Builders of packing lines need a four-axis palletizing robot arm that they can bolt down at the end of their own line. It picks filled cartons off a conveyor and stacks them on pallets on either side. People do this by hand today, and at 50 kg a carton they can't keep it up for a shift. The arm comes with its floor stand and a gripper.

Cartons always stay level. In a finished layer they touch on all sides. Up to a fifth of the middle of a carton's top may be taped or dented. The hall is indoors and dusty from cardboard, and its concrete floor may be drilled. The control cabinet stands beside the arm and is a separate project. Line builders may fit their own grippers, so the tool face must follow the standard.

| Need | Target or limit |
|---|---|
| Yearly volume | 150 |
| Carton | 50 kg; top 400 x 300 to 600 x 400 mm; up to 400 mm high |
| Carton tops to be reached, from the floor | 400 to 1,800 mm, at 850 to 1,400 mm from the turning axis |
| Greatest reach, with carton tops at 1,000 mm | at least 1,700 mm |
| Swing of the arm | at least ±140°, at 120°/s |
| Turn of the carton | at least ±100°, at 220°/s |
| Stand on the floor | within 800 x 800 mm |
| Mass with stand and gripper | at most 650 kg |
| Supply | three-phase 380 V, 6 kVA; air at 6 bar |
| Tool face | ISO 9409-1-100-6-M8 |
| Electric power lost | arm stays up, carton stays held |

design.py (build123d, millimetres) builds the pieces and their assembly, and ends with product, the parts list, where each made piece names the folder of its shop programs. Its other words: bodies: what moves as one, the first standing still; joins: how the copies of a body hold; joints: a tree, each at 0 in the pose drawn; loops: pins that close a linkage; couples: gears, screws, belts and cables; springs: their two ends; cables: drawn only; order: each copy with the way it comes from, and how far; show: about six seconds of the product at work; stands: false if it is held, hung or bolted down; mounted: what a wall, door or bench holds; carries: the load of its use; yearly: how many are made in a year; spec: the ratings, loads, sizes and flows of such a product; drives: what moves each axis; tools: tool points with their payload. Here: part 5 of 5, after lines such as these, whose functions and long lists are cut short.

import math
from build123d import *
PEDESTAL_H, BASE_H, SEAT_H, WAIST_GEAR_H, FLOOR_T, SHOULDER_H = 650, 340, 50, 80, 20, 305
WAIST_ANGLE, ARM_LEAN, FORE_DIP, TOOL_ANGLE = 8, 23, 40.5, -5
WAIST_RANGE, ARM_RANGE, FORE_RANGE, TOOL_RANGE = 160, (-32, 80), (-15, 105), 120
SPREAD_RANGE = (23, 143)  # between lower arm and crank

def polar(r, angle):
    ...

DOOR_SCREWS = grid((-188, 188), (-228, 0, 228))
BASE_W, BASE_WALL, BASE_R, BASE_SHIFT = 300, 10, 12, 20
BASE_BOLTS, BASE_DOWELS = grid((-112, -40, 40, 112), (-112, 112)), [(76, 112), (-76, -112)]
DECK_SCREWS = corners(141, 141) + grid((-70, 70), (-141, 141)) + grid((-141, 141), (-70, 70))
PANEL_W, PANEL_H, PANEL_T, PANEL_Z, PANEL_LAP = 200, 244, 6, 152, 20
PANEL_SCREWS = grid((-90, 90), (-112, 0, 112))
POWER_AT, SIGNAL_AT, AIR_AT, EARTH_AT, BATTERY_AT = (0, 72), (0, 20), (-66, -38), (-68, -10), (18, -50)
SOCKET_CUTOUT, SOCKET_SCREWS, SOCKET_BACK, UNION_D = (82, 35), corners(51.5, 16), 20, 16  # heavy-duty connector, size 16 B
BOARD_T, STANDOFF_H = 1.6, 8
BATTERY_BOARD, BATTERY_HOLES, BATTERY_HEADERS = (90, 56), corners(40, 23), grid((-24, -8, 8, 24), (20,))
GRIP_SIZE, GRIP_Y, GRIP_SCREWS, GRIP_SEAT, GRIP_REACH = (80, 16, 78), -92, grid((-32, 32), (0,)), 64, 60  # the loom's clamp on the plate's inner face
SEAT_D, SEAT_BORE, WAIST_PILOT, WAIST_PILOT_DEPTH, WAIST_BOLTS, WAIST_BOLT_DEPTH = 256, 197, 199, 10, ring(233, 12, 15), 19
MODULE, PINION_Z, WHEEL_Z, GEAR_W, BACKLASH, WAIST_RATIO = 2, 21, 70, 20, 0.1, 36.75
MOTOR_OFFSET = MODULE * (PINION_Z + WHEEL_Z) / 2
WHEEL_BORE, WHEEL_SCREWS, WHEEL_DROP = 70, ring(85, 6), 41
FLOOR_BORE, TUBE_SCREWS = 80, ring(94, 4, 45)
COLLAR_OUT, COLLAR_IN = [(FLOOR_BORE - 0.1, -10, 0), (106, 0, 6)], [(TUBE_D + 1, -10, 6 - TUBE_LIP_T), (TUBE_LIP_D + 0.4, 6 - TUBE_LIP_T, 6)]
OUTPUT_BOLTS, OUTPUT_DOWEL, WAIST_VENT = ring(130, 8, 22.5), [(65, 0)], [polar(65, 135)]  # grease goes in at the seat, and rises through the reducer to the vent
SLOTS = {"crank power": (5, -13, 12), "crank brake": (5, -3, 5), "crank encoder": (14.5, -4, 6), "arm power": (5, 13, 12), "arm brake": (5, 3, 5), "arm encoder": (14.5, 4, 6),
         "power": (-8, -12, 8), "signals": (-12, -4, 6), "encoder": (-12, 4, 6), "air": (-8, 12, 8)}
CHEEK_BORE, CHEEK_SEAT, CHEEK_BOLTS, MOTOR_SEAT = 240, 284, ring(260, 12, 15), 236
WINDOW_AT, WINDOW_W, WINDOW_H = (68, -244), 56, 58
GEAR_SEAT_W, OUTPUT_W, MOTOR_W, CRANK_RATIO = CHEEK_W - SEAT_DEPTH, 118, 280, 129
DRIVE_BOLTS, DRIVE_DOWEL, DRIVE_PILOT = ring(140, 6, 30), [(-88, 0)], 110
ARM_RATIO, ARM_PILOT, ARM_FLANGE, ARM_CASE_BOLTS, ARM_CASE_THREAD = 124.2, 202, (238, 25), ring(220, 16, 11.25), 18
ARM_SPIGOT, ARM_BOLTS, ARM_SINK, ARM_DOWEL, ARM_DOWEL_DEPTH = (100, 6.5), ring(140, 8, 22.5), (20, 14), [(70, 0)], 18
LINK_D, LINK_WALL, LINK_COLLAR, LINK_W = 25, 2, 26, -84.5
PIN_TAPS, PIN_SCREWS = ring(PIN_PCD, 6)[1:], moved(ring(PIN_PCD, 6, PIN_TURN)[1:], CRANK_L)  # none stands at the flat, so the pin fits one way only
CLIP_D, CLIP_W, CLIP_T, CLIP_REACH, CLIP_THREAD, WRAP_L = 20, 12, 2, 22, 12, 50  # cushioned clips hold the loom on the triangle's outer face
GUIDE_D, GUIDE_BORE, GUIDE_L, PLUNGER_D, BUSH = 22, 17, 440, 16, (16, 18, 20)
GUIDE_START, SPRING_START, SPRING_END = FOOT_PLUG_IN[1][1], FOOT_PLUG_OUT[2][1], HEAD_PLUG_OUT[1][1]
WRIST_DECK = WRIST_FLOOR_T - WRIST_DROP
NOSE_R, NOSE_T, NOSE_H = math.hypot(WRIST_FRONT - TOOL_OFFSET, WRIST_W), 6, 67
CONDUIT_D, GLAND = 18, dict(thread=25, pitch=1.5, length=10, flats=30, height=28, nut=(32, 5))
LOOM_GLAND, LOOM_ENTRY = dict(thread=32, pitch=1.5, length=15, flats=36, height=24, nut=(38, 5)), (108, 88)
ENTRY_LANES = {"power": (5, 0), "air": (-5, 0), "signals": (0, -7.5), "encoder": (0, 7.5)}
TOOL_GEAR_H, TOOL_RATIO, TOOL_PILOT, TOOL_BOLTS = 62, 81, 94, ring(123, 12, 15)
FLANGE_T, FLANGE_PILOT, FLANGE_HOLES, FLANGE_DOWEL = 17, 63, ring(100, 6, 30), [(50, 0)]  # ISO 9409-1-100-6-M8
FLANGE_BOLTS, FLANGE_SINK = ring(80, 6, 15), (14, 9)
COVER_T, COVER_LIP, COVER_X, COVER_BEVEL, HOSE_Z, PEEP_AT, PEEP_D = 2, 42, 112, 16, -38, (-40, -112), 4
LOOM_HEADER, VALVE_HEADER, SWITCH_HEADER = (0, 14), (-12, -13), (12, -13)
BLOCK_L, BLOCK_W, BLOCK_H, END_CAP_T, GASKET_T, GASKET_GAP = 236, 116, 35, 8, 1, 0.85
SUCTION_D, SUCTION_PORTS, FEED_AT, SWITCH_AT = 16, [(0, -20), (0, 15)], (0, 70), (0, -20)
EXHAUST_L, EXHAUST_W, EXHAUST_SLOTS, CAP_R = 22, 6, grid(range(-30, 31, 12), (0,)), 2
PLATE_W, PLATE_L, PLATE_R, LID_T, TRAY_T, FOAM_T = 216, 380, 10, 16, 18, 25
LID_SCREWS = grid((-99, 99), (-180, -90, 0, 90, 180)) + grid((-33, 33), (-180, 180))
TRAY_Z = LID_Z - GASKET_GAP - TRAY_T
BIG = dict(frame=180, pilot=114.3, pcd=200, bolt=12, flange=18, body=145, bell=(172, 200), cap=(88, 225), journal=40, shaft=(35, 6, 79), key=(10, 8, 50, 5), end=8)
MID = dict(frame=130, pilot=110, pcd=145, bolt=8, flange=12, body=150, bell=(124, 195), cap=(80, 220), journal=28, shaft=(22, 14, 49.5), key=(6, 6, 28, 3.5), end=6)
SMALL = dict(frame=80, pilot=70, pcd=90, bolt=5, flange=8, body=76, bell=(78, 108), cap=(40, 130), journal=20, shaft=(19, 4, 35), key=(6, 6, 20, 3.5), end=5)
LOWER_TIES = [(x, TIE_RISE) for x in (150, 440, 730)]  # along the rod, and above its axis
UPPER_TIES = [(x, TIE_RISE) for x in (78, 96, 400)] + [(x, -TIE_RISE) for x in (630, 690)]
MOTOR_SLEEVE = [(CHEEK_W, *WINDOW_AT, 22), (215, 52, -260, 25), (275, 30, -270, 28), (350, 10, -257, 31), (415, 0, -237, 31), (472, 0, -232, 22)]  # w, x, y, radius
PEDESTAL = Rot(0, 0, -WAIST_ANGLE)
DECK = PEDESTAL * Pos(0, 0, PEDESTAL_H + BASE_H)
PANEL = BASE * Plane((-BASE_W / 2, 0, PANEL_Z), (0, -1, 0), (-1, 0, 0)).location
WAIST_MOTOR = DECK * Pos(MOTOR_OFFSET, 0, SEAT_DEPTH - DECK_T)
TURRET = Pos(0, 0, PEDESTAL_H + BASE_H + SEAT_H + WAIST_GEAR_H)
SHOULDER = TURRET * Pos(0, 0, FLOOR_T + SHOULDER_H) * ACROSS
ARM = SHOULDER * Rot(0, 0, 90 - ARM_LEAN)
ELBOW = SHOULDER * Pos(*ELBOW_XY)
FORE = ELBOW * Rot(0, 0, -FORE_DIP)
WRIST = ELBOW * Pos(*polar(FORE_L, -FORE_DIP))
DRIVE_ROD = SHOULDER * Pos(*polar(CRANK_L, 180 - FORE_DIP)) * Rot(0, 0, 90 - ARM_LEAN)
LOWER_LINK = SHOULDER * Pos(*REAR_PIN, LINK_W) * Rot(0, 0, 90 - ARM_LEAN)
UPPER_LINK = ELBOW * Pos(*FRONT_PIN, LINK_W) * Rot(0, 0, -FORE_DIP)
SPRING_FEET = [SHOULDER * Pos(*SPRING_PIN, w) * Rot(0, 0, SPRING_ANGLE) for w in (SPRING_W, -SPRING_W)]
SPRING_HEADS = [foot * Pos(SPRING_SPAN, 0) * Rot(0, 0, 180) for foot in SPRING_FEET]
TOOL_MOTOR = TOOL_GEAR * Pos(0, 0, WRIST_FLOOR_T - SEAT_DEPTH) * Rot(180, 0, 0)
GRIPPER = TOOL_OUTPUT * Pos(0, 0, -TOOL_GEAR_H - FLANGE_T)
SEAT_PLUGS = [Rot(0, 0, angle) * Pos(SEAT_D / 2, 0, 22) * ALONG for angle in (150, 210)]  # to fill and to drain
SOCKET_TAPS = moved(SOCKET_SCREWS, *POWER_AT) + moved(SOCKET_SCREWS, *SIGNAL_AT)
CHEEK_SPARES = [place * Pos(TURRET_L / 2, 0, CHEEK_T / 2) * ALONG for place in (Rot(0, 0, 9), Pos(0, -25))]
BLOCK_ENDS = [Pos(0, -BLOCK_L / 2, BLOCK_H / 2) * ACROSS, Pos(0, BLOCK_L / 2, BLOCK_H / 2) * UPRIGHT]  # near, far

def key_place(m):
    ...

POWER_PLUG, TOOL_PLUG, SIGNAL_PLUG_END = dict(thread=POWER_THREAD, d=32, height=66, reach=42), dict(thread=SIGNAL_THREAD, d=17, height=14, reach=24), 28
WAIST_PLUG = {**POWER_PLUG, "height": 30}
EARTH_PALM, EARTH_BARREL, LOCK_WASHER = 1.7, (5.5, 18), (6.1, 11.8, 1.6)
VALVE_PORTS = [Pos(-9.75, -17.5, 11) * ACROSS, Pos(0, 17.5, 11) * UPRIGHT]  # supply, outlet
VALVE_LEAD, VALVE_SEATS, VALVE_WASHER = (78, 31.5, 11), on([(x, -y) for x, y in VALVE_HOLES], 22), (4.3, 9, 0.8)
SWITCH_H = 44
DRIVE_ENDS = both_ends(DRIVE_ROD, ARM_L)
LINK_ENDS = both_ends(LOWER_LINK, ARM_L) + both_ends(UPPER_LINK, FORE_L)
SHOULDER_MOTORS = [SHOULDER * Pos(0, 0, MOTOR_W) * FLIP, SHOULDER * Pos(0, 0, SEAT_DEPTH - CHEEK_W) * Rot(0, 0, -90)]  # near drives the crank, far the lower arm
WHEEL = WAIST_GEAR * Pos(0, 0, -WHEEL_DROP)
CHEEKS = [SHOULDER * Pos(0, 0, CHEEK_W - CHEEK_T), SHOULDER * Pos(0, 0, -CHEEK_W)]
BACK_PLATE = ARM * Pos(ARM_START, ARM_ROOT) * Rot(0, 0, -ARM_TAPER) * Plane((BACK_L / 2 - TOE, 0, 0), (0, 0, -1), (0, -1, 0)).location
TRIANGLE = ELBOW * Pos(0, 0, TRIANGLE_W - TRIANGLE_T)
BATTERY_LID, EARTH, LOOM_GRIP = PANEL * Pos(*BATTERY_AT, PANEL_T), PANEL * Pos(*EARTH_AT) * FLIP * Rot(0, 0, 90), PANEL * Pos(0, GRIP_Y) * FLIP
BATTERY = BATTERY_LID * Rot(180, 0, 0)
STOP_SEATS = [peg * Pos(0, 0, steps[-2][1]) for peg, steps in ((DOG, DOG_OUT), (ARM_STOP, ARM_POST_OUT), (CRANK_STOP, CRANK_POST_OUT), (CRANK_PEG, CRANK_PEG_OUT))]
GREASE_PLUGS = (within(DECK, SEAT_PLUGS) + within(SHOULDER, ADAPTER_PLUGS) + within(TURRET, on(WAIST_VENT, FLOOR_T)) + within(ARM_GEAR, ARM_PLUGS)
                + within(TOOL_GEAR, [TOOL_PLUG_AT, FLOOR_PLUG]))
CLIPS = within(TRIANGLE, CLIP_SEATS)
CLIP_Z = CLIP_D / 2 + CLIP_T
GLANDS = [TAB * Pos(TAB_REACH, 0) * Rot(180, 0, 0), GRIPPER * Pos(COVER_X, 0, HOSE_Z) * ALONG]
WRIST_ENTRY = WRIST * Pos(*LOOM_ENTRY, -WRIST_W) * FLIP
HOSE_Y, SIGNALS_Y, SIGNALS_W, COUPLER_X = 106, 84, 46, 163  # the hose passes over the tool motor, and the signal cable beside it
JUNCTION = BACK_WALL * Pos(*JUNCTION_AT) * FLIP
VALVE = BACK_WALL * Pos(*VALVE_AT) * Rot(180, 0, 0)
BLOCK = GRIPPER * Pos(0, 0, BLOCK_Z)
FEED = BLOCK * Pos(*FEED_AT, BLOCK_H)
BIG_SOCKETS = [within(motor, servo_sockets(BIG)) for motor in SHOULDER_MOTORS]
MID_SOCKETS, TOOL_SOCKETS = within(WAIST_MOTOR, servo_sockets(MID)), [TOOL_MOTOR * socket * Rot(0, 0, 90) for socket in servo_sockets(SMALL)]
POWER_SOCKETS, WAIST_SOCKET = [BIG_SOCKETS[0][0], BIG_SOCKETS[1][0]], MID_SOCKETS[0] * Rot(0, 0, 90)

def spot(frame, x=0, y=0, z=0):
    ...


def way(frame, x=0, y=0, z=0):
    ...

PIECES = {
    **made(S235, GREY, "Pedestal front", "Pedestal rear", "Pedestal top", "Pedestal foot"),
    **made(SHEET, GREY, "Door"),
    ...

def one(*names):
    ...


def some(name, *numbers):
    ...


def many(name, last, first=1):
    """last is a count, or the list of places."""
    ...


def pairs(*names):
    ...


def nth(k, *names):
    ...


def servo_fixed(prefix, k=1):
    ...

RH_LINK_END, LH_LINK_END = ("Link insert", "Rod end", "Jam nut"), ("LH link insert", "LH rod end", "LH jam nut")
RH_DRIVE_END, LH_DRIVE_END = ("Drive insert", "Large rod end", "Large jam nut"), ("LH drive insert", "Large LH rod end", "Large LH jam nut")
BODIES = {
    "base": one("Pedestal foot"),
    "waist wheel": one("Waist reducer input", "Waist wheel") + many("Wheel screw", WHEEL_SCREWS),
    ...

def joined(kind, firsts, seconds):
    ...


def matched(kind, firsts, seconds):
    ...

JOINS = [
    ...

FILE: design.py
    *joined("press", one("Pedestal top"), pairs("Base dowel")), *joined("press", one("Waist reducer output"), one("Turret dowel")), *joined("press", one("Far cheek"), one("Arm dowel")),
    *joined("press", one("Housing roof"), one("Pilot ring", "Tool dowel")), *joined("press", one("Tube collar"), one("Cable tube")),
    *matched("press", one("Deck", "Motor adapter", "Far cheek"), many("Drive seal", 3)), *matched("press", pairs("Guide tube"), pairs("Guide bush")),
    *joined("press", one("Elbow hub"), pairs("Elbow bearing cup", "Elbow seal")), *joined("press", one("Wrist hub"), pairs("Wrist bearing cup", "Wrist seal")),
    *matched("press", one("Crank hub", "Triangle"), one("Crank bearing inner ring", "Triangle bearing outer ring")),
    *matched("snap", many("Stop bush", STOP_SEATS), one("Stop dog", "Arm stop post", "Crank stop post", "Crank peg")), *matched("clamp", pairs("Loom clip"), one("Elbow wrap", "Loop wrap")),
    *matched("clamp", pairs("Bellows clamp"), pairs("Bellows")), *matched("press", pairs("Bellows"), pairs("Foot plug")),
    *joined("tie", one("Lower sleeve"), many("Cable tie", LOWER_TIES)), *matched("tie", some("Cable tie", 1, len(LOWER_TIES) + 1), one("Lower link tube", "Upper link tube")),
    *joined("tie", one("Upper sleeve"), many("Cable tie", LOWER_TIES + UPPER_TIES, len(LOWER_TIES) + 1)),
    *matched("snap", one("Entry grommet", "Port plug"), one("Entry plate", "Near housing side")), *joined("glue", one("Foam pad"), one("Port tray")),
]

# ================================================================ product: motion
X, Y, Z = [1, 0, 0], [0, 1, 0], [0, 0, 1]
TOOL_POINT = spot(GRIPPER, z=TRAY_Z - FOAM_T)


def hinge(name, parent, child, frame, axis=Y, **more):
    return {"name": name, "type": "hinge", "on": parent, "moves": child, "at": spot(frame), "axis": axis, **more}


# The controller keeps the angle between the arms within SPREAD_RANGE, so that no parallelogram folds flat. A buffer lies just beyond each end of it, and of each arm's and the waist's range.
# The tool axis runs as far as its conduit allows, which lays an oblong carton any way round. The controller slows it in time for that limit, jogging too,
# and its brake holds it without power. If the brake alone must stop it, from full speed, that takes 15 degrees; the conduit is taut only beyond 180.
JOINTS = [
    hinge("waist", "base", "turret", TURRET, Z, range=[-WAIST_RANGE - WAIST_ANGLE, WAIST_RANGE - WAIST_ANGLE]),
    hinge("shoulder", "turret", "lower arm", SHOULDER, range=[limit - ARM_LEAN for limit in ARM_RANGE], after={"crank": -8}),
    hinge("crank", "turret", "crank", SHOULDER, range=[limit - FORE_DIP for limit in FORE_RANGE], after={"shoulder": SPREAD_RANGE[1] + FORE_RANGE[0] - 90 - ARM_LEAN}),
    hinge("elbow", "lower arm", "forearm", ELBOW),
    hinge("wrist pivot", "forearm", "wrist", WRIST),
    hinge("tool", "wrist", "gripper", GRIPPER, Z, range=[-TOOL_RANGE - TOOL_ANGLE, TOOL_RANGE - TOOL_ANGLE]),
    hinge("crank pin", "crank", "drive rod", DRIVE_ROD),
    hinge("triangle pivot", "lower arm", "triangle", TRIANGLE),
    hinge("link anchor", "turret", "lower link", LOWER_LINK),
    hinge("front pin", "triangle", "upper link", UPPER_LINK),
    hinge("waist wheel", "base", "waist wheel", WHEEL, Z),
    hinge("waist rotor", "base", "waist rotor", WAIST_MOTOR, Z),
    hinge("crank rotor", "turret", "crank rotor", SHOULDER_MOTORS[0]),
    hinge("arm rotor", "turret", "arm rotor", SHOULDER_MOTORS[1]),
    hinge("tool rotor", "wrist", "tool rotor", TOOL_MOTOR, Z),
    *[hinge(f"{side} balancer pin", "turret", f"{side} balancer foot", foot) for side, foot in zip(("near", "far"), SPRING_FEET)],
    *[{"name": f"{side} balancer stroke", "type": "slide", "on": f"{side} balancer foot", "moves": f"{side} balancer head", "at": spot(foot, GUIDE_START + GUIDE_L), "axis": way(foot, 1)}
      for side, foot in zip(("near", "far"), SPRING_FEET)],
]
LOOPS = [{"between": bodies, "at": spot(frame), "axis": Y} for bodies, frame in (
    (["drive rod", "forearm"], DRIVE_ENDS[1]), (["lower link", "triangle"], LINK_ENDS[1]), (["upper link", "wrist"], LINK_ENDS[3]),
    (["near balancer head", "lower arm"], SPRING_HEADS[0]), (["far balancer head", "lower arm"], SPRING_HEADS[1]))]
COUPLES = [
    {"follows": "waist wheel", "drive": "waist", "ratio": -WAIST_RATIO, "between": one("Waist reducer input", "Waist reducer output"), "unit": True},
    {"follows": "waist rotor", "drive": "waist wheel", "ratio": -WHEEL_Z / PINION_Z, "between": one("Pinion", "Waist wheel")},
    {"follows": "crank rotor", "drive": "crank", "ratio": CRANK_RATIO, "between": one("Crank reducer input", "Crank reducer output"), "unit": True},
    {"follows": "arm rotor", "drive": "shoulder", "ratio": -ARM_RATIO, "between": one("Arm reducer input", "Arm reducer case"), "unit": True},
    {"follows": "tool rotor", "drive": "tool", "ratio": TOOL_RATIO, "between": one("Tool reducer input", "Tool reducer output"), "unit": True},
]
# Each rating is the lower of the reducer's and of the motor's through 80% efficiency. In the poses that the controller allows, weight and payload ask at most
# 1270 N m of the shoulder (725 with the balancers) and 850 N m of the crank, and put 2130 N m on the waist's main bearings. Those bear 3920, and get 3400 when
# both arms reach full speed in half a second at full reach.
DRIVES = [
    {"joint": "waist", "by": one("Waist servo stator", "Waist servo rotor"), "rated": 930, "peak": 2800, "speed": 120, "brake": True},
    {"joint": "shoulder", "by": nth(2, "Shoulder servo stator", "Shoulder servo rotor"), "rated": 1560, "peak": 3900, "speed": 100, "brake": True},
    {"joint": "crank", "by": nth(1, "Shoulder servo stator", "Shoulder servo rotor"), "rated": 1560, "peak": 3900, "speed": 100, "brake": True},
    {"joint": "tool", "by": one("Tool servo stator", "Tool servo rotor"), "rated": 150, "peak": 450, "speed": 220, "brake": True},
]
SPRINGS = [{"copy": f"{name}-{k + 1}", "from": [f"{side} balancer foot", spot(SPRING_FEET[k], SPRING_START)], "to": [f"{side} balancer head", spot(SPRING_HEADS[k], SPRING_END)]}
           for k, side in enumerate(("near", "far")) for name in ("Balancer spring", "Bellows")]

SHOW = [
    {"move": {"shoulder": 22, "crank": 22}, "seconds": 1.1},
    {"move": {"shoulder": -12, "crank": -28}, "seconds": 1.2},
    {"move": {"waist": -110, "tool": 90}, "seconds": 1.3},
    {"move": {"shoulder": 45, "crank": 36}, "seconds": 1.3},
    {"move": {"shoulder": 0, "crank": -15}, "seconds": 0.9},
    {"move": {"waist": 0, "tool": 0, "crank": 0}, "seconds": 1.2},
]

# ================================================================ product: cables
def leg(body, frame, *points, sweep=0):
    """A stretch of a cable that is fast to one body, by its corners; sweep is their radius where it hangs in a wide bow."""
    return [(body, (frame * Pos(*point)).position, sweep) for point in points]


def cable(d, finish, *legs):
    """Corners are rounded to a little over three diameters; from one body to the next the cable hangs free."""
    corners, through = [corner for stretch in legs for corner in stretch], []
    for k, (body, point, sweep) in enumerate(corners):
        before, after = [corners[j][1] if 0 <= j < len(corners) and corners[j][0] == body else None for j in (k - 1, k + 1)]
        arrive, leave = (point - before if before else after - point).normalized(), (after - point if after else point - before).normalized()
        cut = max(BEND * d, sweep) * math.tan(math.radians(arrive.get_angle(leave)) / 2)
        for at, heading in [(point - arrive * cut, arrive), (point + leave * cut, leave)] if cut > 1 else [(point, leave)]:
            through.append([body, [round(v, 2) for v in at], [round(v, 4) for v in heading]])
    return {"d": d, "finish": finish, "through": through}


def through_waist(name, *approach):
    """From the connector plate down through its grip, round a slack loop in the pedestal, and up the waist axis to the clamp on the turret.
    That last run hangs free for 900, so that the waist's 160 degrees twist it by less than the 180 a metre that robot cable bears."""
    x, y, _ = SLOTS[name]
    return (leg("base", DECK, *approach) + leg("base", DECK, (GRIP_X - x, y, -400), (LOOP_X - x, y, -620), (LOOP_X - x, y, LOOP_Z - x), (x, y, LOOP_Z - x), (x, y, HANG_Z), sweep=90 + x)
            + leg("turret", TURRET, (x, y, FLOOR_T + COLLAR_OUT[1][2]), (x, y, 32)))


def from_connector(name, z, aside=0):
    """From a connector's back to the grip: straight down, or round the lines in front of it."""
    x, y, _ = SLOTS[name]
    return through_waist(name, *([(PLUG_X, aside, z), (-46, aside, z), (-46, aside, -200), (GRIP_X - x, y, -255)] if aside else [(PLUG_X, y, z), (GRIP_X - x, y, z)]))


def beside(path, offset):
    """The corners of a line that keeps its place in a bundle, from the bundle's corners and that place at the first of them."""
    points, offset, corners = [Vector(*point) for point in path], Vector(*offset), []
    ways = [(b - a).normalized() for a, b in zip(points, points[1:])]
    for point, arrive, leave in zip(points, ways[:1] + ways, ways + ways[-1:]):
        offset -= arrive * offset.dot(arrive + leave) / arrive.dot(arrive + leave)
        corners.append(tuple(point + offset))
    return corners

def to_wrist(name, height):
    """Out through the rear wall, up the lower rod, through the two clips on the triangle, along the upper rod and in through the far wrist side.
    From the front clip to the first tie it runs free for 300, in a loop round the end of the front pin; the two are 75 to 185 apart, and it bends to 37 at the tightest.
    From the last tie to the gland it runs free for 360, outside the wrist; the two are 190 to 285 apart, and it bends to 50."""
    slot, (radius, angle, w, (left, out)) = SLOTS[name][:2], LANES[name]
    top, twist = polar(radius, angle), [(x, *polar(radius + 0.5, turn - angle)) for x, turn in ((450, 18), (483, 54), (516, 90), (549, 126), (582, 162))]
    return (leg("turret", TURRET, (*slot, height), (-185, -w, height + 10), (-245, -LINK_W - w, height + 110), (-245, -LINK_W - w, 385))
            + leg("lower link", LOWER_LINK, (135, *top), (750, *top), (775, top[0] + 14, top[1]))
            + leg("triangle", CLIPS[0], *[(x, CLIP_REACH + left, CLIP_Z + out) for x in (95, -45)])
            + leg("triangle", CLIPS[1] * Pos(0, CLIP_REACH, CLIP_Z), *beside(LOOP_START, (0, -left, out)), sweep=LOOP_R)
            + leg("upper link", UPPER_LINK, *beside(LOOP_END, (0, top[0] - RIBBON_Y, -top[1]))[::-1], sweep=LOOP_R) + leg("upper link", UPPER_LINK, (415, top[0], -top[1]), *twist)
            + leg("upper link", UPPER_LINK, *beside(WRIST_LOOP, (0, RIBBON_Y - top[0], top[1])), sweep=LOOP_R)
            + leg("wrist", WRIST_ENTRY, *beside(ENTRY_LOOP, (*ENTRY_LANES[name], 0))[::-1], sweep=LOOP_R))


def in_conduit(aside):
    """The conduit's own corners, or those of a line that lies beside its middle."""
    corners, side = [], Vector(way(WRIST, 1, 0, 2))
    for k, (body, point, sweep) in enumerate(CONDUIT):
        along = (CONDUIT[min(k + 1, len(CONDUIT) - 1)][1] - CONDUIT[max(k - 1, 0)][1]).normalized()
        side = (side - along * side.dot(along)).normalized()
        corners.append((body, point + side * aside, sweep))
    return corners


def to_gripper(name, height, w, aside):
    """From the loom's gland past the tool motor, and down into the conduit, whose two glands take the pull."""
    conduit = in_conduit(aside)
    return leg("wrist", WRIST, (LOOM_ENTRY[0] - ENTRY_LANES[name][0], height, w), (200, height, w)) + [("wrist", conduit[0][1] + Vector(0, 0, height - GLAND_Y - 24), 0)] + conduit


BEND, MOTOR_CABLE, LOOM, HOSE, FLEX = 3.2, "black rubber", "#9a9ca6 plastic", "white plastic", "grey plastic"
PLUG_X, POWER_Z, SIGNAL_Z = BASE_SHIFT - BASE_W / 2 - PANEL_T + SOCKET_BACK, PANEL_Z + POWER_AT[1] - BASE_H, PANEL_Z + SIGNAL_AT[1] - BASE_H  # backs of the connectors, from the deck
GRIP_X, LOOP_X, LOOP_Z, HANG_Z, AIR_Z = BASE_SHIFT - BASE_W / 2 + GRIP_REACH, -200, -850, -745, PANEL_Z + AIR_AT[1] - BASE_H
# Radius and angle on the rods, place in the ribbon, place in the clips.
LANES = {"power": (17.4, 14, 4.3, (-4.1, 0)), "air": (17.4, -14, -4.3, (4.1, 0)), "signals": (16.4, 40, 11.5, (0, -5.8)), "encoder": (16.4, -40, -11.5, (0, 5.8))}
# The middle of the loom: through the front clip, back from the first tie on the upper rod, on from the last two, and back from the wrist's gland
RIBBON_Y, LOOP_R = 16, 32
LOOP_START = [(-36, 0, 0), (40, 0, 0), (60, -13, 24)]
LOOP_END = [(100, RIBBON_Y, 0), (66, RIBBON_Y, 0), (-10, 44, 0), (-12, 43, -43)]
WRIST_LOOP = [(616, -RIBBON_Y, 0), (715, -RIBBON_Y, 0), (790, -54, -76)]
ENTRY_LOOP = [(0, 0, -LOOM_GLAND["length"] - 3), (0, 0, 80), (8, 3, 91)]
# The conduit hangs in a loop outside the circle that the housing's corners sweep; it bends to three diameters
GLAND_Y = WRIST_DECK + NOSE_H + GLAND["length"]
CONDUIT = (leg("wrist", GLANDS[0], (0, 0, -GLAND["length"]), (0, 0, 50), sweep=60) + leg("wrist", WRIST, (184, -130, 152), (232, -232, 165), (312, -224, 112), sweep=60)
           + leg("gripper", GLANDS[1], (0, 0, GLAND["height"] + 2), (0, 0, -GLAND["length"])))


def plug_end(body, socket, plug=None, lead=0):
    """Where the cable goes into a straight or an angled plug."""
    return leg(body, socket, (0, plug["reach"] + lead, plug["height"]) if plug else (0, 0, SIGNAL_PLUG_END + lead))


def into(body, socket, plug=None, lead=25):
    return plug_end(body, socket, plug, lead) + plug_end(body, socket, plug)


def onto(body, board, header, lead):
    return leg(body, board, (*header, lead), (*header, STANDOFF_H + BOARD_T))


def in_sleeve(dx, dy, rows):
    return leg("turret", SHOULDER, *[(x + dx, y + dy, w) for w, x, y, _ in MOTOR_SLEEVE[:rows]])


def through_window(name, side, dx, dy, over=0):
    """over: how much higher a line rises first, to pass the one in front of it."""
    x, z = WINDOW_AT[0] + dx, FLOOR_T + SHOULDER_H + WINDOW_AT[1] + dy
    return leg("turret", TURRET, (*SLOTS[name][:2], z + over), (x, side * 100, z))


# Supply: the cabinet, which is left out, takes 3 x 380 V, 6 kVA, through a 16 A breaker, and fuses each rail. The robot works in a fenced cell,
# whose gate and stop buttons act on the cabinet's two-channel safety relay. They make a stop of category 1 (IEC 60204-1; SS1): the relay's instant contacts have the drives
# ramp all axes down along the path, which takes 0.6 s at most and puts 3400 N m on the waist's bearings; the brakes close at standstill, and after 0.8 s the relay's delayed
# contacts cut the DC link and the brake rail. If the mains fail, the drives run the same ramp on the energy they feed back, while a buffer module keeps the 24 V rails up for 2 s.
# Only a drive's own fault lets its brake fall at speed. That can throw the carton, so the fence is built to catch it.
# The gate's lock needs current to open, and gets it only when the axes stand still and the pad is empty. From inside it opens by hand.
#   DC link, 540 V, 20 A: one servo drive for each axis, through the power connector (40 A a pole).
#     waist 2 kW, 6 A, 18 A peak: 4 x 1.5 mm2 (d 8).  crank and arm 2.9 kW, 12 A, 28 A peak: 4 x 2.5 mm2 (d 12).  tool 750 W, 2.5 A, 7.5 A peak: 4 x 0.75 mm2, with 2 x 0.34 for its brake (d 8).
#   Brake rail, 24 V, 4 A, buffered, from a relay for each axis: waist 0.8 A, crank and arm 1.1 A each, 2 x 0.75 mm2 (d 5), and tool 0.4 A, through the power connector.
#   Encoder rail, 5 V, 1 A, from each drive: four screened cables (d 6) through the signal connector. The battery board keeps their turn counts at 3.6 V, 0.1 mA,
#     and for an hour while its cell is changed.
#   Tool rail, 24 V, 1 A, kept on in a stop: one cable (d 6) to the junction board, which feeds the valve (output 1, 0.2 A) and the vacuum switch (input 1).
#   Air, 6 bar: 8 mm hose from the union to the valve, and on to the ejectors. The valve shuts when it is switched on, so a loss of power drops no load.
#   Earth: 6 mm2 from the power connector to the earth screw on the base; turret and wrist are earthed by the fourth core of their motors' cables.
CABLES = [
    cable(8, MOTOR_CABLE, leg("base", DECK, (PLUG_X, -30, POWER_Z - 7), (-88, -30, POWER_Z - 7), (-88, -108, POWER_Z - 7), (-88, -108, -280), (-20, -108, -280)), into("base", WAIST_SOCKET, WAIST_PLUG, 69)),
    cable(6, MOTOR_CABLE, leg("base", DECK, (PLUG_X, -34, SIGNAL_Z - 7), (-92, -34, SIGNAL_Z - 7), (-92, -90, SIGNAL_Z - 7), (-92, -90, -300), (MOTOR_OFFSET, -112, -300)), into("base", MID_SOCKETS[1], lead=24)),
    cable(5, MOTOR_CABLE, leg("base", DECK, (PLUG_X, -30, POWER_Z + 7), (-95, -30, POWER_Z + 7), (-95, -124, POWER_Z + 7), (-95, -124, -230), (-45, -124, -230), (-45, -124, -129)), into("base", MID_SOCKETS[2], lead=19)),
    cable(12, MOTOR_CABLE, from_connector("crank power", POWER_Z - 7), through_window("crank power", -1, 0, 5), in_sleeve(0, 5, 3),
          leg("turret", SHOULDER, (16, -250, 318)), into("turret", BIG_SOCKETS[0][0], POWER_PLUG)),
    cable(6, MOTOR_CABLE, from_connector("crank encoder", SIGNAL_Z + 7), through_window("crank encoder", -1, 7, -7), in_sleeve(7, -7, 5), into("turret", BIG_SOCKETS[0][1], lead=140)),
    cable(5, MOTOR_CABLE, from_connector("crank brake", POWER_Z + 7), through_window("crank brake", -1, -10, 8, 24), in_sleeve(-10, 8, 3),
          leg("turret", SHOULDER, (2, -250, 300), (0, -165, 325)), into("turret", BIG_SOCKETS[0][2], lead=16)),
    cable(12, MOTOR_CABLE, from_connector("arm power", POWER_Z - 7), through_window("arm power", 1, 0, 5),
          leg("turret", SHOULDER, (68, -239, -240), (-168, -150, -240)), into("turret", BIG_SOCKETS[1][0], POWER_PLUG, 50)),
    cable(6, MOTOR_CABLE, from_connector("arm encoder", SIGNAL_Z + 7), through_window("arm encoder", 1, 7, -7),
          leg("turret", SHOULDER, (75, -251, -252), (-140, -150, -262), (-125, -60, -381)), into("turret", BIG_SOCKETS[1][1], lead=33)),
    cable(5, MOTOR_CABLE, from_connector("arm brake", POWER_Z + 7), through_window("arm brake", 1, -10, 8, 24),
          leg("turret", SHOULDER, (58, -236, -226), (-150, -150, -226), (-150, -50, -278)), into("turret", BIG_SOCKETS[1][2], lead=20)),
    cable(8, LOOM, from_connector("power", POWER_Z + 7), to_wrist("power", 84), into("wrist", TOOL_SOCKETS[0], TOOL_PLUG, 32)),
    cable(6, LOOM, from_connector("encoder", SIGNAL_Z + 7, 28), to_wrist("encoder", 72), into("wrist", TOOL_SOCKETS[1], TOOL_PLUG, 27)),
    cable(6, HOSE, from_connector("signals", SIGNAL_Z + 7, -28), to_wrist("signals", 72), to_gripper("signals", SIGNALS_Y, SIGNALS_W, -4), leg("gripper", GRIPPER, (20, 4, HOSE_Z)), onto("gripper", JUNCTION, LOOM_HEADER, 50)),
    cable(8, HOSE, through_waist("air", (PLUG_X + 6, -AIR_AT[0], AIR_Z), *[(GRIP_X - SLOTS["air"][0], y, AIR_Z) for y in (-AIR_AT[0], SLOTS["air"][1])]),
          to_wrist("air", 84), to_gripper("air", HOSE_Y, 0, 3.2), leg("gripper", GRIPPER, (30, -3.5, HOSE_Z)), leg("gripper", VALVE * VALVE_PORTS[0], (0, 0, 50), (0, 0, 6))),
    cable(CONDUIT_D, HOSE, CONDUIT),  # the conduit, with the last two lines inside it
    cable(8, HOSE, leg("gripper", VALVE * VALVE_PORTS[1], (0, 0, 6), (0, 0, 50)), leg("gripper", GRIPPER, (-25, 15, -180)), leg("gripper", FEED, (0, 0, 50), (0, 0, 6))),
    cable(4, FLEX, leg("gripper", VALVE * Pos(*VALVE_LEAD), (0, 0, 0), (16, 0, 0)), leg("gripper", GRIPPER, (-40, -79, -140), (-40, 10, -150)), onto("gripper", JUNCTION, VALVE_HEADER, 35)),
    cable(4, FLEX, leg("gripper", BLOCK * Pos(*SWITCH_AT, BLOCK_H + SWITCH_H), (0, 0, 0), (0, 0, 40)), leg("gripper", GRIPPER, (-20, 40, -160)), onto("gripper", JUNCTION, SWITCH_HEADER, 45)),
    *[cable(3, FLEX, leg("base", DECK, *[(reach, -8 - 0.7 * x, SIGNAL_Z - 10) for reach in (PLUG_X, -100)]), onto("base", BATTERY, (x, y), 36)) for x, y in BATTERY_HEADERS],
    cable(4, "green plastic", leg("base", PANEL, (-30, 65, PANEL_T - SOCKET_BACK), (-30, 65, -34), (EARTH_AT[0], 65, -34)), leg("base", EARTH, (44, 0, EARTH_BARREL[0] / 2), (EARTH_BARREL[1] - 4, 0, EARTH_BARREL[0] / 2))),
]

# ================================================================ product: order of assembly
ABOVE, BELOW, NEAR, FAR = Z, [0, 0, -1], [0, -1, 0], Y
OUTSIDE = {1: NEAR, 2: FAR}


def put(copies, side=None, travel=60):
    return {"put": copies, "from": side, "travel": travel} if side else {"put": copies}


def group(name, steps, side, travel):
    """Built aside, then brought in as one."""
    return [{"group": name, "steps": steps}, put([f"@{name}"], side, travel)]


def eye_steps(name, nut, k, frame):
    """A rod end with its jam nut, screwed into a piece that lies along the frame's +x."""
    return group(f"{name.lower()} {k}", [put(nth(k, name, f"{name} ball")), put(some(nut, k), way(frame, 1), 45)], way(frame, -1), 40)


def rod_steps(tube, fittings, ends):
    """fittings: the insert, eye and nut of each end."""
    steps = [put(one(tube))] + [put(one(insert), way(end, -1), 30) for (insert, _, _), end in zip(fittings, ends)]
    return steps + [step for (_, eye, nut), end in zip(fittings, ends) for step in eye_steps(eye, nut, 1, end)]


def wrap_steps(sleeve_name, ties):
    return [{"put": one(sleeve_name), "in_place": "wound"}, {"put": ties, "in_place": "tied"}]


def servo_steps(prefix, k, m, motor, gear):
    shaft = way(motor, z=1)
    return [put(servo_fixed(prefix, k) + some(f"{prefix} servo rotor", k)), put(some(f"{prefix} key", k), way(motor * key_place(m), z=1), 20), *[put([copy], shaft, 130) for copy in gear]]


def shoulder_motor_steps(k, gear):
    return [
        *group(f"shoulder motor {k}", servo_steps("Shoulder", k, BIG, SHOULDER_MOTORS[k - 1], one(gear) + nth(k, "Gear screw seal", "Shoulder gear screw")), OUTSIDE[k], 150),
        put(many("Shoulder motor screw", 4 * k, 4 * k - 3), OUTSIDE[k], 200),
        put(some("Power plug", k) + some("Signal plug", 2 * k + 1, 2 * k + 2), way(BIG_SOCKETS[k - 1][0], z=1), 20),
    ]


def balancer_steps(k):
    foot, head = SPRING_FEET[k - 1], SPRING_HEADS[k - 1]
    up = way(foot, 1)
    return [
        *group(f"balancer {k}", [
            put(some("Foot plug", k)), put(some("Guide tube", k), up, 40), put(some("Guide bush", k), up, 30), put(some("Balancer spring", k), up, 480), put(some("Bellows", k), up, 560),
            *group(f"balancer head {k}", [put(some("Head plug", k)), put(some("Plunger", k), way(head, 1), 40)], up, 520),
            put(some("Bellows clamp", k), way(foot, -1), 50), put(some("Bellows clamp", k + 2), up, 30), put(some("Jack screw", k), way(foot, -1), 120),
            *eye_steps("Rod end", "Jam nut", 2 + k, foot), *eye_steps("Rod end", "Jam nut", 4 + k, head)], OUTSIDE[k], 70),
        put(some("Anchor stud", k), OUTSIDE[k]), put(some("Pin washer", 3 + k), OUTSIDE[k], 30), put(some("Pin nut", 3 + k), OUTSIDE[k], 30),
    ]


def pivot_steps(name):
    """The cups come first, so that the distance tube is matched to the bearings as they sit."""
    cups, cones, seals = [[put(some(f"{name} {part}", k), out, 40) for k, out in OUTSIDE.items()] for part in ("bearing cup", "bearing cone", "seal")]
    return [*cups, put(one(f"{name} distance tube"), NEAR, 100), *cones, *seals, put(one(f"{name} sleeve"), NEAR, 40)]


def plug_steps(*numbers):
    return [put(some("Grease plug", k), way(GREASE_PLUGS[k - 1], z=1), 20) for k in numbers]


def bush_step(k):
    return put(some("Stop bush", k), way(STOP_SEATS[k - 1], z=1), 30)


REAR, ARM_UP, ARM_BACK, FORE_OUT = way(PEDESTAL, -1), way(ARM, 1), way(ARM, 0, 1), way(FORE, 1)
GRIPPER_FRONT, GRIPPER_NEAR, GRIPPER_FAR = way(GRIPPER, 1), way(GRIPPER, 0, -1), way(GRIPPER, 0, 1)

# Each weldment is machined and painted before anything is fitted to it. The gear cases are greased and the cables drawn in
# before the closing steps. None of this is a step here
BASE_STEPS = [
    put(one("Pedestal foot")), put(one("Pedestal front"), way(PEDESTAL, 1, -1), 600), put(one("Pedestal rear"), way(PEDESTAL, -1, 1), 600), put(one("Pedestal top"), ABOVE, 40),
    put(pairs("Base dowel"), ABOVE, 30),
    *group("base", [put(one("Base foot")), put(one("Base tube"), ABOVE, 40), put(one("Base rim"), ABOVE, 20)], ABOVE, 40),
    put(many("Base bolt", BASE_BOLTS), BELOW, 60),
    *group("deck", [
        put(one("Deck")), put(one("Reducer seat"), ABOVE, 20), put(one("Stop post"), ABOVE, 60), put(one("Drive seal"), ABOVE, 100),
        *[put(some("Grease plug", k + 1), way(DECK * plug, z=1), 60) for k, plug in enumerate(SEAT_PLUGS)],
        *group("waist reducer", [put(one("Waist reducer case", "Waist reducer output", "Waist reducer input") + pairs("Waist main bearing")), put(one("Waist O-ring"), BELOW, 50),
                                 put(one("Waist wheel"), BELOW, 30), put(many("Wheel screw", WHEEL_SCREWS), BELOW, 40)], ABOVE, 100),
        put(many("Waist case bolt", WAIST_BOLTS), ABOVE, 120),
        put(one("Zero post"), ABOVE, 140), put(pairs("Zero post screw"), ABOVE, 150),
        put(pairs("Bar spacer"), ABOVE, 150), put(one("Clamp bar"), ABOVE, 150), put(pairs("Bar screw"), ABOVE, 150)], ABOVE, 300),
    put(many("Deck screw", DECK_SCREWS), ABOVE, 180),
    {"group": "waist motor", "steps": servo_steps("Waist", 1, MID, WAIST_MOTOR, one("Pinion", "End washer", "Pinion screw")) + [put(one("Waist motor O-ring"), ABOVE, 70)]},
    {"put": ["@waist motor"], "path": [[0, 0, -560], [600 * v for v in REAR]]},
    put(many("Waist motor screw", 4), BELOW, 420),
    {"put": one("Waist plug") + pairs("Signal plug"), "path": [[length * v for v in side] for side, length in ((way(PEDESTAL, 0, -1), 12), (REAR, 110), (way(PEDESTAL, 0, 1), 110), (REAR, 300))]},
]
TURRET_STEPS = [
    put(one("Turret dowel"), ABOVE, 30),
    *group("turret", [
        put(one("Turret floor")), put(one("Far cheek"), ABOVE, 20), put(one("Link boss", "Arm stop post"), NEAR, 20), put(one("Front wall", "Rear wall"), NEAR, 400),
        *group("near cheek", [put(one("Near cheek")), put(one("Crank stop post"), FAR, 20)], NEAR, 160),
        put(some("Turret rib", 1, 2), NEAR), put(some("Turret rib", 3, 4), FAR),
        put(one("Stop dog"), BELOW, 20), bush_step(1), bush_step(2), bush_step(3),
        put(pairs("Arm buffer"), X, 20), put(many("Buffer screw", 4), X, 40), *[put(some("Blanking screw", k + 1), way(CHEEKS[0] * place, z=1), 20) for k, place in enumerate(CHEEK_SPARES)],
        put(one("Arm dowel"), NEAR, 30), put(some("Drive seal", 3), NEAR, 40)], ABOVE, 150),
    put(many("Turret bolt", OUTPUT_BOLTS), ABOVE, 600), put(some("Grease plug", 5), ABOVE, 600),
    *group("cable tube", [put(one("Cable tube")), put(one("Tube collar"), BELOW, 180), put(one("Tube O-ring"), BELOW, 170)], ABOVE, 760),
    put(one("Cable clamp"), ABOVE, 600), put(many("Collar screw", TUBE_SCREWS), ABOVE, 600),
    {"group": "lower link", "steps": rod_steps("Lower link tube", (RH_LINK_END, LH_LINK_END), LINK_ENDS[:2])},
    {"put": ["@lower link"], "from": way(LOWER_LINK, 1), "travel": 200}, put(some("Anchor stud", 3), NEAR, 330),
]
ARM_STEPS = [
    {"group": "lower arm", "steps": [
        put(one("Arm channel")), *group("arm back", [put(one("Arm back")), put(one("Back doubler"), way(BACK_PLATE, z=1), 20)], ARM_BACK, 40),
        put(one("Arm cap"), ARM_UP, 20), put(one("Arm drum"), way(ARM, -1), 60),
        put(one("Far hub plate", "Far fork plate"), FAR, 20), put(some("Blanking screw", 3, 4), NEAR, 20), put(one("Near hub plate", "Fork plate"), NEAR, 20), put(pairs("Fork gusset"), ARM_UP, 300),
        put(one("Elbow boss"), NEAR, 20), put(one("Arm zero boss"), FAR, 20),
        put(one("Zero flag"), NEAR, 20), put(pairs("Flag screw"), NEAR, 20), put(one("Crank buffer"), ARM_BACK, 100), put(pairs("Crank buffer screw"), ARM_BACK, 100),
        put(one("Crank bearing outer ring", "Crank bearing inner ring"), NEAR, 30), put(many("Keeper washer", 6, 4), NEAR, 20), put(many("Keeper screw", 6, 4), NEAR, 20),
        *group("crank", [put(one("Crank")), put(one("Crank peg"), FAR, 20), put(one("Zero boss"), NEAR, 20), put(one("Crank pin"), FAR, 40), put(many("Crank pin screw", PIN_SCREWS), NEAR, 50),
                         put(one("Crank hub"), FAR, 40), put(one("Crank dowel"), NEAR, 30), bush_step(4)], NEAR, 220),
        *group("arm reducer", [put(one("Arm reducer case", "Arm reducer output") + pairs("Arm main bearing")), put(one("Arm O-ring"), FAR, 30), *plug_steps(6, 7)], FAR, 120),
        put(many("Arm case bolt", ARM_CASE_BOLTS), FAR, 80)]},
    {"put": ["@lower arm"], "path": [[0, -14, 0], [1200 * v for v in ARM_UP]]},
    put(many("Arm bolt", ARM_BOLTS), FAR, 100), *shoulder_motor_steps(2, "Arm reducer input"),
    *group("crank reducer", [put(one("Crank reducer case", "Crank reducer output") + pairs("Crank main bearing")), put(one("Crank O-ring"), NEAR, 20)], NEAR, 90),
    put(many("Crank bolt", DRIVE_BOLTS), NEAR, 160),
    *group("adapter", [put(one("Motor adapter")), put(some("Drive seal", 2), FAR, 100), put(some("Grease plug", 3), ABOVE, 20), put(some("Grease plug", 4), BELOW, 20)], NEAR, 60),
    put(many("Adapter bolt", CHEEK_BOLTS), NEAR, 100), *shoulder_motor_steps(1, "Crank reducer input"),
    put(pairs("Spring anchor"), ABOVE, 80), put(many("Anchor screw", 4), ABOVE, 80), put(one("Zero pin"), ABOVE, 70),
]
ELBOW_STEPS = [
    put(one("Triangle stud"), NEAR, 220),
    {"group": "drive rod", "steps": rod_steps("Drive tube", (RH_DRIVE_END, LH_DRIVE_END), DRIVE_ENDS)},
    {"put": ["@drive rod"], "path": [[0, 33, 0], [300 * v for v in ARM_BACK]]}, {"put": one("Crank nut"), "path": [[0, 14, 0], [200 * v for v in ARM_BACK]]},
    *group("forearm", [
        put(some("Forearm side", 2)), put(one("Tapped tail boss", "Elbow hub", "Wrist hub"), NEAR, 20), put(one("Forearm top", "Forearm belly"), NEAR, 130),
        *group("near forearm side", [put(one("Forearm side")), put(one("Tail boss"), FAR, 20)], NEAR, 60), *pivot_steps("Elbow"), *pivot_steps("Wrist")], ARM_UP, 300),
    put(one("Elbow spacer"), FAR, 60), put(one("Elbow pin"), NEAR, 320), put(one("Link washer"), FAR, 60),
    *group("triangle", [put(one("Triangle")), put(one("Triangle bearing outer ring", "Triangle bearing inner ring"), NEAR, 30),
                        put(many("Keeper washer", 3), NEAR, 20), put(many("Keeper screw", 3), NEAR, 20)], FAR, 100),
    put(one("Elbow lock nut"), FAR, 80), put(one("Pin washer"), FAR, 30), put(one("Pin nut"), FAR, 30),
    put(one("Tail pin"), NEAR, 260), put(one("Tail washer"), NEAR, 140), put(one("Tail nut"), NEAR, 140),
    put(some("Link washer", 2), NEAR, 300),
    *group("upper link", [
        put(one("Upper link tube")), put(some("Link insert", 2), way(LINK_ENDS[2], -1), 30), put(some("LH link insert", 2), way(LINK_ENDS[3], -1), 30),
        put(one("Loom peg"), FORE_OUT, 80), put(one("Peg screw"), FAR, 20),
        *eye_steps("Rod end", "Jam nut", 2, LINK_ENDS[2]), *eye_steps("LH rod end", "LH jam nut", 2, LINK_ENDS[3])], NEAR, 300),
    put(some("Triangle stud", 2), NEAR, 220), put(some("Pin washer", 2), FAR, 30), put(some("Pin nut", 2), FAR, 30),
]

WRIST_STEPS = [
    {"group": "wrist", "steps": [
        put(one("Wrist floor")), put(one("Wrist nose"), ABOVE, 20), put(one("Wrist side"), NEAR, 20), put(one("Far wrist side"), FAR, 20), put(one("Hose lug"), X, 20),
        put(one("Gland tab"), ABOVE, 20), put(one("Conduit gland"), BELOW, 20), put(one("Gland nut"), ABOVE, 20), put(one("Loom gland"), FAR, 30), put(one("Loom gland nut"), NEAR, 20),
        put(one("Tool O-ring"), BELOW, 30), put(one("Tool motor O-ring"), ABOVE, 200),
        put(one("Tool reducer case", "Tool reducer output") + pairs("Tool main bearing"), BELOW, 30), put(many("Tool case screw", TOOL_BOLTS), BELOW, 80),
        *group("tool motor", servo_steps("Tool", 1, SMALL, TOOL_MOTOR, one("Tool reducer input", "Tool gear screw")), ABOVE, 280),
        put(many("Tool motor screw", 4), ABOVE, 220), put(pairs("Tool plug"), ABOVE, 100), *plug_steps(8, 9)]},
    put(some("Link washer", 3), NEAR, 20), {"put": ["@wrist"], "path": [[2 * v for v in NEAR], [300 * v for v in FORE_OUT]]},
    put(one("Wrist spacer"), FAR, 40), put(one("Wrist pin"), NEAR, 160), *[step for k, out in OUTSIDE.items() for step in (put(some("Pin cap", k), out, 20), put(some("Cap screw", k), out, 30))],
    put(one("Wrist tie"), ABOVE), put(one("Top pin"), NEAR, 200), put(some("Pin washer", 3), FAR, 30), put(some("Pin nut", 3), FAR, 30),
    *balancer_steps(1), *balancer_steps(2),
]
GRIPPER_STEPS = [
    put(one("Tool flange"), BELOW, 30), put(many("Flange screw", FLANGE_BOLTS), BELOW, 40),
    *group("housing", [
        put(one("Housing roof")), put(one("Housing back"), BELOW, 20), put(one("Near housing side"), GRIPPER_NEAR, 20), put(one("Far housing side"), GRIPPER_FAR, 20),
        put(one("Housing stay"), GRIPPER_NEAR, 50), put(some("Housing stay", 2), GRIPPER_FAR, 50), put(one("Port plug"), GRIPPER_NEAR, 50), put(one("Pilot ring", "Tool dowel"), ABOVE, 20),
        *group("valve", [put(one("Air valve")), *[put(some("Air fitting", k + 1), way(VALVE * port, z=1), 20) for k, port in enumerate(VALVE_PORTS)]], GRIPPER_FRONT, 200),
        put(pairs("Valve washer") + many("Standoff", 8, 5), GRIPPER_FRONT, 200), put(pairs("Valve screw") + one("Junction board"), GRIPPER_FRONT, 200), put(many("Board screw", 8, 5), GRIPPER_FRONT, 200)], BELOW, 40),
    put(many("Housing screw", FLANGE_HOLES), BELOW, 280),
    *group("pad", [
        put(one("Port tray")), put(one("Chamber gasket"), ABOVE, 20), put(one("Chamber lid"), ABOVE, 20), put(many("Lid screw", LID_SCREWS), ABOVE, 40), put(one("Foam pad"), BELOW, 20),
        put(one("Block gasket"), ABOVE, 20),
        *group("ejector", [
            put(one("Ejector block")), put(pairs("Ejector cartridge"), GRIPPER_NEAR, 190), put(one("Exhaust cap"), GRIPPER_NEAR, 20), put(pairs("End screw"), GRIPPER_NEAR, 30),
            put(pairs("Cap O-ring"), GRIPPER_FAR, 20), put(one("Blank cap"), GRIPPER_FAR, 20), put(some("End screw", 3, 4), GRIPPER_FAR, 30),
            put(one("Vacuum switch") + some("Air fitting", 3), ABOVE, 20)], ABOVE, 20)], BELOW, 80),
    *[{"put": some("Block bolt", *numbers), "path": [[0, 0, 70], [100 * v for v in side]]} for numbers, side in (((1, 2), GRIPPER_NEAR), ((3, 4), GRIPPER_FAR))],
    *group("cover", [put(one("Housing cover")), put(some("Conduit gland", 2), GRIPPER_FRONT, 20), put(some("Gland nut", 2), way(GRIPPER, -1), 50)], GRIPPER_FRONT, 60),
    put(many("Cover screw", 3), GRIPPER_NEAR, 50), put(many("Cover screw", 6, 4), GRIPPER_FAR, 50),
]
CLOSING_STEPS = [
    {"put": one("Motor sleeve"), "in_place": "wound"},
    put(one("Cable guard"), NEAR, 380), put(pairs("Guard screw"), NEAR, 380),
    *group("entry plate", [put(one("Entry plate")), put(one("Entry grommet"), FAR, 20)], FAR, 380), put(pairs("Entry screw"), FAR, 380),
    *wrap_steps("Lower sleeve", many("Cable tie", LOWER_TIES)), *wrap_steps("Upper sleeve", many("Cable tie", LOWER_TIES + UPPER_TIES, len(LOWER_TIES) + 1)),
    put(pairs("Loom clip"), FAR, 30), {"put": one("Elbow wrap", "Loop wrap"), "in_place": "wound"}, put(pairs("Clip screw"), FAR, 30), put(one("Hose coupler"), X, 100),
    *group("connector plate", [
        put(one("Connector plate")), put(one("Power connector", "Signal connector", "Air union"), REAR, 40), put(many("Connector screw", SOCKET_TAPS), REAR, 40),
        *[put(batch, way(PEDESTAL, 1), 90) for batch in (one("Union nut", "Earth lug", "Loom grip"), one("Earth lock washer") + pairs("Grip screw"), one("Earth screw"))]], REAR, 300),
    *group("battery", [put(one("Battery cover")), *[put(batch, way(PEDESTAL, 1), 40) for batch in (many("Standoff", 4), one("Battery board"), many("Board screw", 4))]], REAR, 60),
    put(pairs("Battery cover screw"), REAR, 40),
    put(many("Plate screw", PANEL_SCREWS), REAR, 300), put(one("Door"), REAR, 20), put(many("Door screw", DOOR_SCREWS), REAR, 20),
]

PAYLOAD = 50
product = {
    "name": "Four-axis palletizing robot, 50 kg",
    "yearly": 150,
    "pieces": PIECES, "bodies": BODIES, "joins": JOINS, "joints": JOINTS, "loops": LOOPS, "couples": COUPLES, "drives": DRIVES, "springs": SPRINGS,
    "tools": [{"on": "Foam pad-1", "at": TOOL_POINT, "payload_kg": PAYLOAD}],
    "cables": CABLES,
    "order": BASE_STEPS + TURRET_STEPS + ARM_STEPS + ELBOW_STEPS + WRIST_STEPS + GRIPPER_STEPS + CLOSING_STEPS,
    "show": SHOW,
    "carries": [{"on": ["Port tray-1"], "newtons": round(PAYLOAD * 9.81)}],
    "stands": False, "mounted": ["Pedestal foot-1"],
    "spec": {"grams": 566000, "volts": 380, "watts": 6000, "mates": [["Tool flange-1", "PCD 100"]],
             "flows": [{"of": "air", "bar": 6, "in": spot(FEED, z=3), "out": spot(BLOCK * BLOCK_ENDS[0], *EXHAUST_SLOTS[2], END_CAP_T / 2), "bore": 1.5}]},
}
